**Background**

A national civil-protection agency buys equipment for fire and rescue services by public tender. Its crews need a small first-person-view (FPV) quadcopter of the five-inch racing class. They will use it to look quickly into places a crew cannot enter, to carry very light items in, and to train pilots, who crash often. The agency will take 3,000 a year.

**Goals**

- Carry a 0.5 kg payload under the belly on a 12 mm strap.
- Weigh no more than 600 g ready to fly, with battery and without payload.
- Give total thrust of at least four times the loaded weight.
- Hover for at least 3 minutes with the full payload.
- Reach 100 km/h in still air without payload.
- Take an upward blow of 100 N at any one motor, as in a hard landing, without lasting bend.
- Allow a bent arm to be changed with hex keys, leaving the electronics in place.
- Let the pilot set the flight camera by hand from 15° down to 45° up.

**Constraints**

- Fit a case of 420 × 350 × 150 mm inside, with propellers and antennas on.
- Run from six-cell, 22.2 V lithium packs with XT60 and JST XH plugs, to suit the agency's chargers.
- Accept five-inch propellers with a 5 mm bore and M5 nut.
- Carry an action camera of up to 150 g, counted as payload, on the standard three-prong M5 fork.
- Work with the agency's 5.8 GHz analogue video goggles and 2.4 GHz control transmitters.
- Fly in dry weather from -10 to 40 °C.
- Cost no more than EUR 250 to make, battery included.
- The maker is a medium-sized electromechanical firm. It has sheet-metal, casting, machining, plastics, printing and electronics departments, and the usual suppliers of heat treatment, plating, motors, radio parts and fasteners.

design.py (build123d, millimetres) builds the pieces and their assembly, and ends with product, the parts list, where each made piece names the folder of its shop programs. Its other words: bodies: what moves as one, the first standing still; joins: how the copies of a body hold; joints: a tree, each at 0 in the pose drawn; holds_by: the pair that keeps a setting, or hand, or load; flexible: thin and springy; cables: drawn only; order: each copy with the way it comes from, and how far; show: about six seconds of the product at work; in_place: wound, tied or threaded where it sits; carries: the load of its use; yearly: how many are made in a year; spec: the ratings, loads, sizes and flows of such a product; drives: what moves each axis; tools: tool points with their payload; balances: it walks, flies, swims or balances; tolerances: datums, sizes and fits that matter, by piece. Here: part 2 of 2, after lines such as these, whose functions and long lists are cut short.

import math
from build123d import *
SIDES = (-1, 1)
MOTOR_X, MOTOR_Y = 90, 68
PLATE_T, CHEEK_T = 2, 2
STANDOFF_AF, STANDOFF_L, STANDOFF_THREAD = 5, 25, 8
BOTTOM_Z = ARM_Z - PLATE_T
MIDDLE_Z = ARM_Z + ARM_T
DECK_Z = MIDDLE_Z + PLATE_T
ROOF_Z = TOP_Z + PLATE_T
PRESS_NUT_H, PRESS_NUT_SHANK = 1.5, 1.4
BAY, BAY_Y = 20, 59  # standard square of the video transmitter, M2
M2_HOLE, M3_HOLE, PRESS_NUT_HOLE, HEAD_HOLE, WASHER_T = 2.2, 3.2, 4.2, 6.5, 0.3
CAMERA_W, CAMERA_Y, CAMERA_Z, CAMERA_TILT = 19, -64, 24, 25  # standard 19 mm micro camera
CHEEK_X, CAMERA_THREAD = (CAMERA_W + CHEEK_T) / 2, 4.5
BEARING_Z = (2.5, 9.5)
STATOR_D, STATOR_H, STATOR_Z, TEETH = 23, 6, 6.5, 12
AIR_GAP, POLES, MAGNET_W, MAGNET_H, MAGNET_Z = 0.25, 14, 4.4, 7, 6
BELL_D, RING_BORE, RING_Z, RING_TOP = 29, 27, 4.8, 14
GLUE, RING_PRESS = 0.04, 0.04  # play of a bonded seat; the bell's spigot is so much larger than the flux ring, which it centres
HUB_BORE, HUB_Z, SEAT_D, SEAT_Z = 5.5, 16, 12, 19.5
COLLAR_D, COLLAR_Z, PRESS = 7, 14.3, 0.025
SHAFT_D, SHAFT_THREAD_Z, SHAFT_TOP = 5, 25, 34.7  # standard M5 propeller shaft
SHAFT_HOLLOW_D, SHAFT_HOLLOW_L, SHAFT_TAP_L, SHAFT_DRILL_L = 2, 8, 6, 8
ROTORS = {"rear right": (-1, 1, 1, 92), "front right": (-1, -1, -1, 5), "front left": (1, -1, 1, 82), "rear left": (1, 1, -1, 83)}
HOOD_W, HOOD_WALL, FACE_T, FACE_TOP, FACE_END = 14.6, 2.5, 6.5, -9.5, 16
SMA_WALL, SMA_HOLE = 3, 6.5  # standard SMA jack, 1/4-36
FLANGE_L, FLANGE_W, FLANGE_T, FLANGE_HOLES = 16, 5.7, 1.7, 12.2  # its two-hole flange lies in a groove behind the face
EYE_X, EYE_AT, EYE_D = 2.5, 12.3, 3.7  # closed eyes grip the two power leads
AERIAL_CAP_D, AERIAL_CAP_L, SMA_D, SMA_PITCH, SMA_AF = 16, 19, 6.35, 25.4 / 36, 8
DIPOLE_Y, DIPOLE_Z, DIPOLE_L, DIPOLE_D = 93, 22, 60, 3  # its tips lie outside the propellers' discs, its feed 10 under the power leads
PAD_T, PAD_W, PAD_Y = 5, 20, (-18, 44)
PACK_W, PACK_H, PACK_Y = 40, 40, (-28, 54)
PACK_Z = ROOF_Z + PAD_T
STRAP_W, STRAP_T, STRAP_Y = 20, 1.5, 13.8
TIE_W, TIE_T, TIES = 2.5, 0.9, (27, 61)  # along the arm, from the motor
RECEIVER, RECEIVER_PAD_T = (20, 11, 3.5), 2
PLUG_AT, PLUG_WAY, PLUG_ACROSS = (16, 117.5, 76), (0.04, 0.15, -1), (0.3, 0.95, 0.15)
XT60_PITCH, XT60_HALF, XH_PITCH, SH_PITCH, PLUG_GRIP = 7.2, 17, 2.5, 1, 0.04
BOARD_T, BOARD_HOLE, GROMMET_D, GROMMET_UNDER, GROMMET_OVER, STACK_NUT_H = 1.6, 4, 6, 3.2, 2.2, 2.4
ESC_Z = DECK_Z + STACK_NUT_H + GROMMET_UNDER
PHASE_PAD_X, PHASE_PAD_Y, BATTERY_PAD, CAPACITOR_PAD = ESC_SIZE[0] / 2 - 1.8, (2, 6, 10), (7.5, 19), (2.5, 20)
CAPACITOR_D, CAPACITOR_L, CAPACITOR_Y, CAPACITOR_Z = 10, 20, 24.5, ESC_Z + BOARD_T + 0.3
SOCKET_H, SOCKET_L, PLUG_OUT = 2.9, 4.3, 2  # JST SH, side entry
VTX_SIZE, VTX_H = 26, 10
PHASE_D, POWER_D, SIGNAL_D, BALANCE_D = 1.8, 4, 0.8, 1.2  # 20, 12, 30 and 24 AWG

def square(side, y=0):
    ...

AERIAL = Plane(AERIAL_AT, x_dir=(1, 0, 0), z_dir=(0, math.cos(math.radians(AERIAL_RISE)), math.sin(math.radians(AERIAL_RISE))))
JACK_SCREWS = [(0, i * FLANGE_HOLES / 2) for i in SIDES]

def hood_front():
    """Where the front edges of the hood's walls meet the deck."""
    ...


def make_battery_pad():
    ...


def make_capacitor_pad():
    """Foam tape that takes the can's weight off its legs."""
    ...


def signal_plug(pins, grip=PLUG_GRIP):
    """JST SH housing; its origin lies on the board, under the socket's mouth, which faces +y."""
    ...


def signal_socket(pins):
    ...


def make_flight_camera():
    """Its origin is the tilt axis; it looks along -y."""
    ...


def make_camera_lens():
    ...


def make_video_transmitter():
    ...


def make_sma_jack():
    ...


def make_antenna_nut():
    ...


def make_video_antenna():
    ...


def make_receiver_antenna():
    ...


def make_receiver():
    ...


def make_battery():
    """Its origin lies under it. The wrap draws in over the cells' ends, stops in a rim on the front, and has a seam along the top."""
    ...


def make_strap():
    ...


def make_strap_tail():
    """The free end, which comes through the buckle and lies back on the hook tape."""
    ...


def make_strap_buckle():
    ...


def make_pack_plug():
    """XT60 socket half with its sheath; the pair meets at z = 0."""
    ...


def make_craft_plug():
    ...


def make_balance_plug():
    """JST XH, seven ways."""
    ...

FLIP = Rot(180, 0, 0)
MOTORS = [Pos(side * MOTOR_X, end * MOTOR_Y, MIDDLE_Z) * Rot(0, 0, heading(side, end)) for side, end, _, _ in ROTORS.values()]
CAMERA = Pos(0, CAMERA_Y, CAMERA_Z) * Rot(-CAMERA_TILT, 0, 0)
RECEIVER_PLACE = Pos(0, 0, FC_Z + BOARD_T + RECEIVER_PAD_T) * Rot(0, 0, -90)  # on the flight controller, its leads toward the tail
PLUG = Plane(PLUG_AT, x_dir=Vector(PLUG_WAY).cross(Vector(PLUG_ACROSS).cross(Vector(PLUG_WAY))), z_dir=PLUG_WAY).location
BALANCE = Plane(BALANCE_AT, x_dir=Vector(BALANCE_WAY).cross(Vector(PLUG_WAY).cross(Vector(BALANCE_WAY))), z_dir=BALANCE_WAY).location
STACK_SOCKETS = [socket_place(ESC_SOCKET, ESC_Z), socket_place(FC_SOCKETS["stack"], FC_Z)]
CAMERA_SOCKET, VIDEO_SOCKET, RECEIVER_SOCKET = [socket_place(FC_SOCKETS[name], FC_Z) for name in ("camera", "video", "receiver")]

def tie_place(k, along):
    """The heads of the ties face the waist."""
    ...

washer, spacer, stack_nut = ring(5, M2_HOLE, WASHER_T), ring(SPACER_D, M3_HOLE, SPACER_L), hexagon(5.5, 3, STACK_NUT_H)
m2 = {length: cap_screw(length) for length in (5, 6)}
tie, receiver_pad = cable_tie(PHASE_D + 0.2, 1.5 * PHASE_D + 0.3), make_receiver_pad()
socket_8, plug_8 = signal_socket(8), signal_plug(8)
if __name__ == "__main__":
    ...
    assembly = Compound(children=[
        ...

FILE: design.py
        Pos(0, CAPACITOR_Y + CAPACITOR_L / 2, DECK_Z) * make_capacitor_pad(),  # Capacitor pad-1
        *[place * socket_8 for place in STACK_SOCKETS],  # Stack socket
        *[place * plug_8 for place in STACK_SOCKETS],  # Stack plug
        CAMERA_SOCKET * signal_socket(6),  # Camera socket-1
        CAMERA_SOCKET * signal_plug(6),  # Camera plug-1
        RECEIVER_SOCKET * signal_socket(5),  # Signal socket-1
        RECEIVER_SOCKET * signal_plug(5),  # Signal plug-1
        VIDEO_SOCKET * signal_socket(4),  # Video socket-1
        VIDEO_SOCKET * signal_plug(4),  # Video plug-1
        CAMERA * make_flight_camera(),  # Flight camera-1
        CAMERA * make_camera_lens(),  # Camera lens-1
        *[CAMERA * Rot(0, 90 * side, 0) * Pos(0, 0, CAMERA_W / 2 + CHEEK_T) * washer for side in SIDES],  # Camera washer
        *[CAMERA * Rot(0, 90 * side, 0) * Pos(0, 0, CAMERA_W / 2 + CHEEK_T + WASHER_T) * m2[6] for side in SIDES],  # Camera screw
        Pos(0, BAY_Y, DECK_Z) * make_video_transmitter(),  # Video transmitter-1
        *[Pos(x, y, MIDDLE_Z) * FLIP * m2[6] for x, y in square(BAY, BAY_Y)],  # Transmitter screw
        AERIAL.location * make_sma_jack(),  # Antenna jack-1
        *[AERIAL.location * Pos(x, y) * m2[5] for x, y in JACK_SCREWS],  # Jack screw
        AERIAL.location * make_antenna_nut(),  # Antenna nut-1
        AERIAL.location * make_video_antenna(),  # Video antenna-1
        Pos(0, DIPOLE_Y, DIPOLE_Z) * Rot(0, 90, 0) * make_receiver_antenna(),  # Receiver antenna-1
        RECEIVER_PLACE * make_receiver(),  # Receiver-1
        *[RECEIVER_PLACE * Pos(0, side * (RECEIVER[1] / 2 - 1.2), -RECEIVER_PAD_T) * receiver_pad for side in SIDES],  # Receiver pad
        *[tie_place(k, along) * tie for k in range(4) for along in TIES],  # Cable tie
        Pos(0, sum(PAD_Y) / 2, ROOF_Z) * make_battery_pad(),  # Battery pad-1
        Pos(0, 0, PACK_Z) * make_battery(),  # Battery-1
        Pos(0, STRAP_Y, 0) * make_strap(),  # Strap-1
        Pos(0, STRAP_Y, 0) * make_strap_tail(),  # Strap tail-1
        Pos(0, STRAP_Y, 0) * make_strap_buckle(),  # Strap buckle-1
        PLUG * make_pack_plug(),  # Pack plug-1
        PLUG * make_craft_plug(),  # Craft plug-1
        BALANCE * make_balance_plug(),  # Balance plug-1
    ])


# ---- Wiring
SLEEVES = {"black": "#1c1c1e", "red": "#c8342c", "dark red": "#8c2026", "white": "#e6e6e6", "yellow": "#d9b230", "blue": "#2f5fb0"}


def wire(d, colour, *stops):
    """A silicone lead through stops (point, direction), on the frame unless a body is named first."""
    return {"d": d, "finish": f"{SLEEVES[colour]} rubber",
            "through": [[s[0] if len(s) > 2 else "frame", list(Vector(s[-2])), list(Vector(s[-1]).normalized())] for s in stops]}


def at(place, point, way):
    """A stop given in a part's own coordinates."""
    spot = (place * Pos(point)).position
    return spot, (place * Pos(Vector(point) + Vector(way))).position - spot


def phase_leads():
    leads, arm = [], MOTORS[3]
    for side, end, _, _ in ROTORS.values():
        for k, colour in enumerate(("black", "black", "dark red")):
            across, lying = (1 - k) * (PHASE_D + 0.05), PHASE_D / 2 + 0.05
            stops = [at(arm, (-8.8, across, STATOR_Z - 2.4), (-1, 0, -0.7)), at(arm, (-18, across, lying), (-1, 0, 0)),
                     at(arm, (-TIES[1] - TIE_W, across, lying), (-1, 0, 0)), at(arm, (-72, across, 3.9), (-1, -0.2, 0.55)),
                     ((PHASE_PAD_X + 3.2 + 1.7 * k, 17 - 1.2 * k, ESC_Z + 2.7), (-0.5, -0.87, 0.05)),
                     ((PHASE_PAD_X, PHASE_PAD_Y[2 - k], ESC_Z + BOARD_T + PHASE_D / 2), (-0.42 - 0.1 * k, -0.87, 0))]
            leads.append(wire(PHASE_D, colour, *[[(side * x, end * y, z) for x, y, z in stop] for stop in stops]))
    return leads


def power_leads():
    pad_z, pack_z = ESC_Z + BOARD_T + POWER_D / 2, PACK_Z + PACK_H - 11
    red, black = [[at(PLUG, (x, 0, z), (0, 0, 1)) for z in (-XT60_HALF, XT60_HALF)] for x in (XT60_PITCH / 2, -XT60_PITCH / 2)]
    plus, minus = [[*[at(AERIAL.location, (side * EYE_X, EYE_AT, z), (0, 0, -1)) for z in (2, -FACE_T - 6)],
                    ((side * EYE_X, hood_front() - 2, 27.5), (0, -1, -0.15)),
                    ((side * BATTERY_PAD[0], 42, 27), (0, -1, -0.2)), ((side * BATTERY_PAD[0], BATTERY_PAD[1], pad_z), (0, -1, -0.15))] for side in SIDES]
    return [
        wire(POWER_D, "red", ((-4, PACK_Y[1], pack_z), (0, 1, 0.1)), ((-4.5, 73.5, 92.5), (-0.05, 0.5, 1)), ((-2.5, 89.5, 112), (0.45, 1, 0.5)), red[0]),
        wire(POWER_D, "black", ((-8.5, PACK_Y[1], pack_z), (0, 1, 0.1)), ((-7.5, 73.5, 87), (0.1, 0.8, 1)), ((5, 98, 108.5), (0.75, 1, -0.15)), black[0]),
        wire(POWER_D, "red", red[1], ((8.5, 116.5, 40.5), (-1.1, -1, -0.55)), *plus),
        wire(POWER_D, "black", black[1], ((8, 109, 41), (-0.8, -1, -0.5)), *minus),
    ]


def balance_leads():
    return [wire(BALANCE_D, "red" if k == 6 else "black", ((k * (BALANCE_D + 0.1), PACK_Y[1], PACK_Z + PACK_H - 11), (0.1, 1, 0.05)),
                 at(BALANCE, ((3 - k) * XH_PITCH, 0, 0), (0, 0, 1))) for k in range(7)]


def pin(place, k, pins, way=1):
    """Where wire k leaves a signal plug (way 1) or enters it (-1)."""
    return at(place, (((pins - 1) / 2 - k) * SH_PITCH, PLUG_OUT, SOCKET_H / 2), (0, way, 0))


def signal_leads():
    leads = []
    for k, colour in enumerate(("red", "black", "white", "white", "white", "white", "yellow", "blue")):
        low, high = pin(STACK_SOCKETS[0], k, 8), pin(STACK_SOCKETS[1], k, 8, -1)
        leads.append(wire(SIGNAL_D, colour, low, (((low[0].X + high[0].X) / 2, -29, (low[0].Z + high[0].Z) / 2), (-0.4, 0, 1)), high))
    for k, colour in enumerate(("red", "black", "yellow", "white")):
        x = (k - 1.5) * SH_PITCH
        leads.append(wire(SIGNAL_D, colour, pin(CAMERA_SOCKET, k, 6), ((5 + x, -34, 27), (-0.25, -1, -0.4)), ((1 + x, -45, 21), (-0.2, -1, 0)),
                          ("camera", *at(CAMERA, (x, 5.5, 3), (0, -1, 0)))))
        leads.append(wire(SIGNAL_D, colour, pin(VIDEO_SOCKET, k, 4), ((1 - x, 38, 28.5), (0, 1, -0.3)), ((0.5 - x, 48.5, DECK_Z + VTX_H), (0, 1, -0.7))))
        leads.append(wire(SIGNAL_D, colour, pin(RECEIVER_SOCKET, k, 5), ((-2.75, 24 + x, 31.9), (1, 0, 0.3)), ((1 + x, 20, 33.2), (0, -1, 0)),
                          at(RECEIVER_PLACE, (-RECEIVER[0] / 2, 1 + x, RECEIVER[2] / 2), (1, 0, 0))))
    return leads


def coaxial_leads():
    return [
        wire(1.8, "black", at(AERIAL.location, (0, 0, -11), (0, 0, -1)), ((0, 63, 32), (0, -1, -0.9)), ((0, 52.5, DECK_Z + VTX_H), (0, -1, -0.8))),
        wire(1.1, "black", ((0, DIPOLE_Y - 2.4, DIPOLE_Z), (0, -1, 0)), ((-2.5, 74.5, 23.2), (-0.4, -1, 0.05)), ((-9.5, 66.5, 23.5), (-0.8, -1, 0.1)),
             ((-14, 57, 26), (-0.15, -1, 0.2)),
             ((-10, 40, 32), (0.3, -1, 0.25)), ((-4.5, 25, 34.3), (0.25, -1, 0)), at(RECEIVER_PLACE, (-RECEIVER[0] / 2, -3.5, RECEIVER[2] / 2), (1, 0, 0))),
    ]


def copies(name, first, last=None):
    return [f"{name}-{k}" for k in range(first, (last or first) + 1)]


def thread(d, pitch, start, end, male=False):
    return {"male": male, "d": d, "pitch": pitch, "from": list(start), "to": list(end)}


ABOVE, BELOW = [0, 0, 1], [0, 0, -1]
AFT = list(AERIAL.z_dir)
PROPELLERS = ["Red propeller-1", "Clockwise propeller-1", "Anticlockwise propeller-1", "Clockwise propeller-2"]
GUARDS = ["Rear guard-1", "Front guard-1", "Front guard-2", "Rear guard-2"]
FC_SOCKET_COPIES = ["Stack socket-2", "Camera socket-1", "Signal socket-1", "Video socket-1"]
FRAME = {"material": "aluminium 7075-T6", "finish": "#17171a anodised aluminium"}
TEAL = {"material": "TPU", "finish": "#4fc0b4 plastic"}
MOTOR_METAL = {"material": "aluminium 7075-T6", "finish": "#5d6066 anodised aluminium"}
STATOR = "wound stator 2306, 12 teeth, 1750 rpm/V, 25 V 40 A"
RATED_TORQUE, PEAK_TORQUE, TOP_RPM = 0.1, 0.2, 30000  # 5.5 mN m/A at 19 A and at 38 A
THRUST, KNOCK = 15, 100  # newtons at a motor: in flight, and in a hard landing


def put(names, way, travel):
    return {"put": names, "from": list(way), "travel": travel}


def magnets(n):
    return copies("Magnet", POLES * (n - 1) + 1, POLES * n)


def spacers(n):
    return copies("Guard spacer", 4 * n - 3, 4 * n)


def motor_steps(n):
    """Each rotor is balanced to G6.3 (0.04 g mm) before it is fitted, with epoxy putty in the ring's lip under the magnets"""
    return [
        {"group": f"rotor {n}", "steps": [{"put": [f"Bell-{n}"]}, put([f"Shaft-{n}"], BELOW, 30), put([f"Flux ring-{n}"], BELOW, 20),
                                          put(magnets(n), BELOW, 15), put([f"Preload ring-{n}"], BELOW, 20)]},
        {"group": f"motor {n}", "steps": [{"put": [f"Motor base-{n}"]},
                                          put([f"Bearing outer ring-{2 * n - 1}", f"Bearing inner ring-{2 * n - 1}"], BELOW, 12),
                                          put([f"Bearing outer ring-{2 * n}", f"Bearing inner ring-{2 * n}"], ABOVE, 12),
                                          put([f"Stator core-{n}", f"Stator winding-{n}"], ABOVE, 15), put([f"@rotor {n}"], ABOVE, 20),
                                          put([f"Shaft washer-{n}"], BELOW, 10), put([f"Shaft screw-{n}"], BELOW, 12)]},
        {"group": f"guard {n}", "steps": [{"put": [GUARDS[n - 1]]}, put(spacers(n), ABOVE, 8)]},
        put([f"@motor {n}"], ABOVE, 20), put([f"@guard {n}"], BELOW, 12), put(copies("Motor screw", 4 * n - 3, 4 * n), BELOW, 18),
    ]


def motor_joins(n):
    return [[f"Bearing outer ring-{k}", f"Motor base-{n}", "press"] for k in (2 * n - 1, 2 * n)] + [
        [f"Stator core-{n}", f"Motor base-{n}", "glue"], [f"Shaft-{n}", f"Bell-{n}", "press"], [f"Flux ring-{n}", f"Bell-{n}", "press"],
        [f"Shaft screw-{n}", f"Shaft-{n}", "glue"],  # removable thread lock
        *[[magnet, f"Flux ring-{n}", "glue"] for magnet in magnets(n)], *[[spacer, GUARDS[n - 1], "press"] for spacer in spacers(n)]]


product = {
    "name": "Five-inch FPV quadcopter",
    "yearly": 3000,
    "pieces": {
        "Middle plate": {"folder": "middle_plate", **FRAME},
        "Bottom plate": {"folder": "bottom_plate", **FRAME},
        "Top plate": {"folder": "top_plate", **FRAME},
        "Arm": {"folder": "arm", **FRAME},
        "Camera cheek": {"folder": "camera_cheek", **FRAME},
        "Bumper": {"folder": "bumper", **TEAL},
        "Camera mount": {"folder": "camera_mount", **TEAL},
        "Tail holder": {"folder": "tail_holder", **TEAL},
        "Rear guard": {"folder": "motor_guard", **TEAL},
        "Front guard": {"folder": "motor_guard", "material": "TPU", "finish": "#a6c83c plastic"},
        "Motor base": {"folder": "motor_base", **MOTOR_METAL},
        "Bell": {"folder": "bell", **MOTOR_METAL},
        "Flux ring": {"folder": "flux_ring", "material": "mild steel S235", "finish": "nickel"},
        "Shaft": {"folder": "shaft", "material": "stainless steel 420", "finish": "stainless steel",
                  "threads": [thread(SHAFT_D, 0.8, (0, 0, SHAFT_TOP), (0, 0, SHAFT_THREAD_Z), True),
                              thread(2, 0.4, (0, 0, BEARING_Z[0]), (0, 0, BEARING_Z[0] + SHAFT_TAP_L))]},
        "Red propeller": {"folder": "propeller_ccw", "material": "PC", "finish": "#d2484c plastic"},
        "Anticlockwise propeller": {"folder": "propeller_ccw", "material": "PC", "finish": "#58aeb2 plastic"},
        "Clockwise propeller": {"folder": "propeller_cw", "material": "PC", "finish": "#58aeb2 plastic"},
        "Battery pad": {"folder": "battery_pad", "material": "rubber CR", "finish": "black rubber"},
        "Speed controller": {"folder": "speed_controller", "material": "FR4", "finish": "black plastic"},
        "Flight controller": {"folder": "flight_controller", "material": "FR4", "finish": "black plastic"},
        "Standoff": {"bought": "hexagon standoff M3 x 25, 5 across flats, tapped at both ends", "material": "aluminium", "finish": "#1c1c1e anodised aluminium", "grams": 1.1,
                     "threads": [thread(3, 0.5, (0, 0, 0), (0, 0, STANDOFF_THREAD)), thread(3, 0.5, (0, 0, STANDOFF_L), (0, 0, STANDOFF_L - STANDOFF_THREAD))]},
        "Guard spacer": {"bought": "spacer sleeve for M3, 4.5 x 3.2 x 2", "material": "aluminium", "finish": "aluminium", "grams": 0.04},
        "Press nut": {"bought": "self-clinching nut SP-M3-2", "material": "stainless steel", "finish": "stainless steel", "grams": 0.35,
                      "threads": [thread(3, 0.5, (0, 0, -PRESS_NUT_SHANK), (0, 0, PRESS_NUT_H))]},
        **{name: {"bought": f"ISO7380 M3x{length}", "finish": "blackened steel"} for name, length in
           (("Root screw", 16), ("Arm screw", 12), ("Bumper screw", 10), ("Top screw", 8), ("Mount screw", 10),
            ("Motor screw", 10), ("Stack screw", 25))},
        "Shaft screw": {"bought": "ISO4762 M2x5"},
        "Camera screw": {"bought": "ISO4762 M2x6", "finish": "blackened steel"},
        "Camera washer": {"bought": "ISO7089 M2"},
        "Transmitter screw": {"bought": "ISO4762 M2x6"},
        "Shaft washer": {"bought": "ISO7089 M2"},
        "Bearing outer ring": {"bought": "BEARING 684"},
        "Bearing inner ring": {"bought": "BEARING 684"},
        "Preload ring": {"bought": "ORING 4x1"},
        "Stator core": {"bought": STATOR, "material": "electrical steel M270-35A", "finish": "#3a3d40 paint", "grams": 8},
        "Stator winding": {"bought": STATOR, "material": "copper", "finish": "#6e3a26 paint", "grams": 5},
        "Magnet": {"bought": "arc magnet N52H, 7 x 4.4 x 1.7", "material": "neodymium", "finish": "nickel", "grams": 0.4},
        "Propeller nut": {"bought": "flanged nylon-insert nut M5", "material": "steel", "finish": "zinc steel", "grams": 1.8,
                          "threads": [thread(SHAFT_D, 0.8, (0, 0, 0), (0, 0, 5))]},
        "Grommet": {"bought": "board grommet M3 for a 4 mm hole", "material": "silicone", "finish": "#5fa8d8 rubber", "grams": 0.15},
        "Deck nut": {"bought": "ISO4032 M3"},
        "Stack nut": {"bought": "nylon nut M3", "material": "PA6", "finish": "black plastic", "grams": 0.05,
                      "threads": [thread(3, 0.5, (0, 0, 0), (0, 0, STACK_NUT_H))]},
        "Capacitor": {"bought": "low-ESR electrolytic capacitor 1000 uF 35 V, 10 x 20", "material": "aluminium", "finish": "black plastic", "grams": 2.8},
        "Capacitor pad": {"bought": "double-sided foam tape 3 mm", "material": "foam", "finish": "grey foam", "grams": 0.05},
        "Stack socket": {"bought": "JST SM08B-SRSS socket, 8 ways, 1 A", "material": "PA6", "finish": "#e8e2d0 plastic", "grams": 0.2},
        "Stack plug": {"bought": "JST SHR-08V keyed plug, 8 ways, 1 A", "material": "PA6", "finish": "white plastic", "grams": 0.1},
        "Camera socket": {"bought": "JST SM06B-SRSS socket, 6 ways, 1 A", "material": "PA6", "finish": "#e8e2d0 plastic", "grams": 0.15},
        "Camera plug": {"bought": "JST SHR-06V keyed plug, 6 ways, 1 A", "material": "PA6", "finish": "white plastic", "grams": 0.05},
        "Signal socket": {"bought": "JST SM05B-SRSS socket, 5 ways, 1 A", "material": "PA6", "finish": "#e8e2d0 plastic", "grams": 0.1},
        "Signal plug": {"bought": "JST SHR-05V keyed plug, 5 ways, 1 A", "material": "PA6", "finish": "white plastic", "grams": 0.05},
        "Video socket": {"bought": "JST SM04B-SRSS socket, 4 ways, 1 A", "material": "PA6", "finish": "#e8e2d0 plastic", "grams": 0.1},
        "Video plug": {"bought": "JST SHR-04V keyed plug, 4 ways, 1 A", "material": "PA6", "finish": "white plastic", "grams": 0.05},
        "Flight camera": {"bought": "micro FPV camera 19 mm, 5 V 0.8 W", "material": "ABS", "finish": "black plastic", "grams": 7.5,
                          "threads": [thread(2, 0.4, (side * CAMERA_W / 2, 0, 0), (side * (CAMERA_W / 2 - CAMERA_THREAD), 0, 0)) for side in SIDES]},
        "Camera lens": {"bought": "micro FPV camera 19 mm, 5 V 0.8 W", "material": "glass", "finish": "#40606a glass", "grams": 0.5},
        "Video transmitter": {"bought": "video transmitter 5.8 GHz with heat spreader, 12 V 5 W", "material": "aluminium", "finish": "#1c1c1e anodised aluminium",
                              "grams": 11, "threads": [thread(2, 0.4, (x, y, 0), (x, y, 5)) for x, y in square(BAY)]},
        "Antenna jack": {"bought": "SMA jack with two-hole flange, tapped M2", "material": "brass", "finish": "gold", "grams": 3,
                         "threads": [thread(SMA_D, SMA_PITCH, (0, 0, 8), (0, 0, 0), True),
                                     *[thread(2, 0.4, (x, y, -SMA_WALL), (x, y, -SMA_WALL - FLANGE_T)) for x, y in JACK_SCREWS]]},
        "Jack screw": {"bought": "ISO4762 M2x5", "finish": "blackened steel"},
        "Antenna nut": {"bought": "video antenna 5.8 GHz RHCP, SMA, 170 mm", "material": "brass", "finish": "gold", "grams": 2.5,
                        "threads": [thread(SMA_D, SMA_PITCH, (0, 0, 3), (0, 0, 8))]},
        "Video antenna": {"bought": "video antenna 5.8 GHz RHCP, SMA, 170 mm", "material": "PC", "finish": "#18181c plastic", "grams": 11},
        "Receiver antenna": {"bought": "T dipole antenna 2.4 GHz", "material": "PVC", "finish": "#18181c plastic", "grams": 1.2},
        "Receiver": {"bought": "control receiver 2.4 GHz in heat-shrink, 5 V 0.5 W", "material": "FR4", "finish": "#8a6428 plastic", "grams": 1.5},
        "Receiver pad": {"bought": "double-sided foam tape 2 mm", "material": "foam", "finish": "grey foam", "grams": 0.02},
        "Cable tie": {"bought": "releasable cable tie 2.5 x 100, black", "material": "PA6", "finish": "black plastic", "grams": 0.2, "flexible": True},
        "Battery": {"bought": "LiPo battery pack 6S 22.2 V 1300 mAh 120C", "material": "lithium cells", "finish": "#b9bbc4 plastic", "grams": 205},
        "Pack plug": {"bought": "XT60H female plug, 60 A", "material": "PA6", "finish": "#303436 plastic", "grams": 4},
        "Craft plug": {"bought": "XT60H male plug, 60 A", "material": "PA6", "finish": "#303436 plastic", "grams": 4},
        "Balance plug": {"bought": "JST XHP-7 balance plug", "material": "PA6", "finish": "white plastic", "grams": 0.6},
        "Strap": {"bought": "battery strap 20 x 250 with buckle", "material": "fabric", "finish": "#1a1a1a fabric", "grams": 3},
        "Strap tail": {"bought": "battery strap 20 x 250 with buckle", "material": "fabric", "finish": "#ad5238 fabric", "grams": 2},
        "Strap buckle": {"bought": "battery strap 20 x 250 with buckle", "material": "acetal (POM)", "finish": "black plastic", "grams": 0.8},
    },
    "bodies": {
        "frame": ["Middle plate-1"],
        **{f"{name} rotor": [f"Bell-{n}", f"Shaft-{n}", f"Flux ring-{n}", *magnets(n), *copies("Bearing inner ring", 2 * n - 1, 2 * n), f"Preload ring-{n}",
                             f"Shaft washer-{n}", f"Shaft screw-{n}", PROPELLERS[n - 1], f"Propeller nut-{n}"] for n, name in enumerate(ROTORS, 1)},
        "camera": ["Flight camera-1", "Camera lens-1", *copies("Camera washer", 1, 2), *copies("Camera screw", 1, 2)],
    },
    # The screws of the frame, the motors and the jack take removable thread lock. All four shafts have right-hand threads; nylon inserts lock their nuts.
    "joins": [
        *[join for n in range(1, 5) for join in motor_joins(n)],
        *[[nut, "Middle plate-1", "press"] for nut in copies("Press nut", 1, 4)],
        ["Capacitor-1", "Speed controller-1", "solder"], ["Stack socket-1", "Speed controller-1", "solder"],
        *[[socket, "Flight controller-1", "solder"] for socket in FC_SOCKET_COPIES],
        # Plugs hold by the friction of their contacts and pull out by hand
        *[[socket.replace("socket", "plug"), socket, "press"] for socket in ["Stack socket-1", *FC_SOCKET_COPIES]],
        ["Pack plug-1", "Craft plug-1", "press"],
        ["Receiver antenna-1", "Tail holder-1", "snap"],
        *[[screw, "Flight camera-1", "glue"] for screw in copies("Camera screw", 1, 2)],  # weak thread lock in brass inserts
        ["Battery pad-1", "Top plate-1", "glue"], ["Capacitor pad-1", "Middle plate-1", "glue"], ["Capacitor pad-1", "Capacitor-1", "glue"],
        *[[pad, other, "glue"] for pad in copies("Receiver pad", 1, 2) for other in ("Flight controller-1", "Receiver-1")],
        *[[f"Cable tie-{k + 1}", f"Arm-{k // 2 + 1}", "tie"] for k in range(8)],
        ["Strap-1", "Battery-1", "tie"], ["Strap-1", "Top plate-1", "tie"],  # drawn tight through its buckle and shut by hook and loop
    ],
    "joints": [
        *[{"name": name, "type": "hinge", "on": "frame", "moves": f"{name} rotor", "at": [side * MOTOR_X, end * MOTOR_Y, MIDDLE_Z + STATOR_Z], "axis": [0, 0, spin]}
          for name, (side, end, spin, _) in ROTORS.items()],
        {"name": "camera tilt", "type": "hinge", "on": "frame", "moves": "camera", "at": [0, CAMERA_Y, CAMERA_Z], "axis": [-1, 0, 0],
         "range": [-15 - CAMERA_TILT, 45 - CAMERA_TILT], "holds_by": ["Flight camera-1", "Camera cheek-1"]},
    ],
    "drives": [{"joint": name, "by": [f"Stator core-{n}", magnets(n)[0]], "rated": RATED_TORQUE, "peak": PEAK_TORQUE, "speed": TOP_RPM * 6, "brake": False}
               for n, name in enumerate(ROTORS, 1)],
    "tools": [{"on": "Bottom plate-1", "at": [0, 0, BOTTOM_Z], "payload_kg": 0.5}],
    "balances": True,
    # The rotor's two press fits are banded about the sizes that are cut, so that every pair grips. The ring's bore is M7 after plating.
    "tolerances": {
        "Bell": {"features": [{"at": [(RING_BORE + RING_PRESS) / 2, 0, RING_TOP - 0.5], "size": "js7"}]},
        "Flux ring": {"features": [{"at": [RING_BORE / 2, 0, RING_TOP - 0.5], "size": [-0.021, 0]}]},
        "Shaft": {"features": [{"at": [(HUB_BORE + PRESS) / 2, 0, HUB_Z + 1], "size": "js6"}]},
    },
    # Rails. VBAT, 22.2 V (25.2 full), 15 A in hover and 150 A in bursts: pack, XT60 pair, 12 AWG leads, speed controller.
    #   Before take-off the pilot tucks the pack's leads and the balance plug under the strap, out of the propellers' reach.
    #   Like all racing packs this one has no cut-out, which would drop the craft: the flight controller reads its voltage and current and warns the pilot.
    #   It times bursts above the XT60 pair's 60 A and then holds the current to that. The speed controller throttles back when hot.
    #   Speed controller: a flat clamp holds VBAT under 34 V; 12 V 0.1 A for its gate drivers and 3.3 V 0.1 A for its processors, from VBAT.
    #   Flight controller: VBAT by a 1.5 A fuse and the stack harness; two converters of 1.2 A each.
    #     12 V: transmitter 0.42 A. 5 V: camera 0.16 A, and by a diode the 4.7 V rail, which USB feeds by a second: receiver 0.1 A, 3.3 V 0.3 A for the chips.
    # Motors: each has its own bridge of six 40 V MOSFETs and three 20 AWG leads, 38 A at peak. No brakes, no encoders: the bridge brakes and reads the back-EMF.
    # Stack harness: VBAT, ground, four throttle signals, current, telemetry. Gyro and barometer sit on the flight controller; an ESD clamp guards its USB lines.
    # Camera: 5 V, ground, video, menu. Transmitter: 12 V, ground, video, control; coax to the SMA jack. Receiver: 4.7 V, ground, two serial lines; coax to the dipole.
    # Stop: the pilot's arming switch, or loss of signal, sets all four throttles to zero.
    "cables": [*phase_leads(), *power_leads(), *balance_leads(), *signal_leads(), *coaxial_leads()],
    "order": [
        {"group": "deck", "steps": [{"put": ["Middle plate-1"]}, put(copies("Press nut", 1, 4), ABOVE, 8), put(copies("Stack screw", 1, 4), BELOW, 30),
                                    put(copies("Deck nut", 1, 4), ABOVE, 25)]},
        # The root screws stand in the bottom plate as pilots for the arms, the deck and the standoffs; each arm is clocked by its twin.
        {"put": ["Bottom plate-1"]}, put(copies("Root screw", 1, 4), BELOW, 22), *[put([arm], ABOVE, 15) for arm in copies("Arm", 1, 4)],
        put(["@deck"], ABOVE, 15), put(copies("Arm screw", 1, 4), BELOW, 18), put(copies("Standoff", 1, 4), ABOVE, 30),
        put(copies("Bumper", 1, 2), BELOW, 10), put(copies("Bumper screw", 1, 4), BELOW, 16), put(copies("Standoff", 5, 8), ABOVE, 30),
        *[step for n in range(1, 5) for step in motor_steps(n)],
        {"group": "speed controller", "steps": [{"put": ["Speed controller-1"]}, put(["Stack socket-1"], ABOVE, 6), put(["Capacitor-1"], ABOVE, 12),
                                                put(copies("Grommet", 1, 4), BELOW, 10)]},
        put(["Capacitor pad-1"], ABOVE, 10), put(["@speed controller"], ABOVE, 30),
        put(copies("Stack nut", 1, 4), ABOVE, 20), put(["Stack plug-1"], (0, -1, 0), 6),
        {"group": "flight controller", "steps": [{"put": ["Flight controller-1"]}, put(FC_SOCKET_COPIES, ABOVE, 6),
                                                 put(copies("Grommet", 5, 8), BELOW, 10)]},
        put(["@flight controller"], ABOVE, 20), put(copies("Stack nut", 5, 8), ABOVE, 12),
        put(["Stack plug-2", "Camera plug-1"], (0, -1, 0), 6), put(["Signal plug-1", "Video plug-1"], (0, 1, 0), 6),
        put(["Video transmitter-1"], ABOVE, 30), put(copies("Transmitter screw", 1, 4), BELOW, 15),
        {"group": "camera cage", "steps": [{"put": ["Flight camera-1", "Camera lens-1"]},
                                           *[put([f"{name}-{n}"], (side, 0, 0), 10) for n, side in enumerate(SIDES, 1)
                                             for name in ("Camera cheek", "Camera washer", "Camera screw")]]},
        put(["@camera cage"], ABOVE, 35),
        {"group": "tail", "steps": [{"put": ["Tail holder-1"]}, put(["Antenna jack-1"], [-v for v in AFT], 20), put(copies("Jack screw", 1, 2), AFT, 12),
                                    put(["Receiver antenna-1"], BELOW, 15)]},
        put(["@tail"], ABOVE, 30), put(["Craft plug-1"], ABOVE, 40), put(["Antenna nut-1", "Video antenna-1"], AFT, 12),
        put(copies("Receiver pad", 1, 2), ABOVE, 10), put(["Receiver-1"], ABOVE, 10),
        {"put": copies("Cable tie", 1, 8), "in_place": "tied"},
        put(["Top plate-1"], ABOVE, 20), put(copies("Top screw", 1, 4), ABOVE, 15),
        put(["Camera mount-1"], ABOVE, 15), put(copies("Mount screw", 1, 4), ABOVE, 30), put(["Battery pad-1"], ABOVE, 10),
        put(PROPELLERS, ABOVE, 20), put(copies("Propeller nut", 1, 4), ABOVE, 12),
        put(["Battery-1"], ABOVE, 45), put(["Balance plug-1"], ABOVE, 40), {"put": ["Strap-1"], "in_place": "wound"},
        put(["Strap buckle-1"], (1, 0, 0), 10), {"put": ["Strap tail-1"], "in_place": "wound"},
        put(["Pack plug-1"], [-v for v in PLUG_WAY], 12),
    ],
    "show": [
        {"move": {"camera tilt": -CAMERA_TILT}, "seconds": 0.7},
        {"move": {"camera tilt": 45 - CAMERA_TILT}, "seconds": 0.8},
        {"move": {name: 360 for name in ROTORS}, "seconds": 1.5},
        {"move": {name: 3600 for name in ROTORS}, "seconds": 3, "steady": True},
    ],
    "carries": [{"on": ["Bottom plate-1"], "newtons": 5}],
    "spec": {"grams": 600, "volts": 22.2, "loads": [{"on": "Motor base-4", "newtons": KNOCK, "way": ABOVE},
                                                    *[{"on": f"Motor base-{n}", "newtons": THRUST, "way": ABOVE} for n in range(1, 5)]]},
}
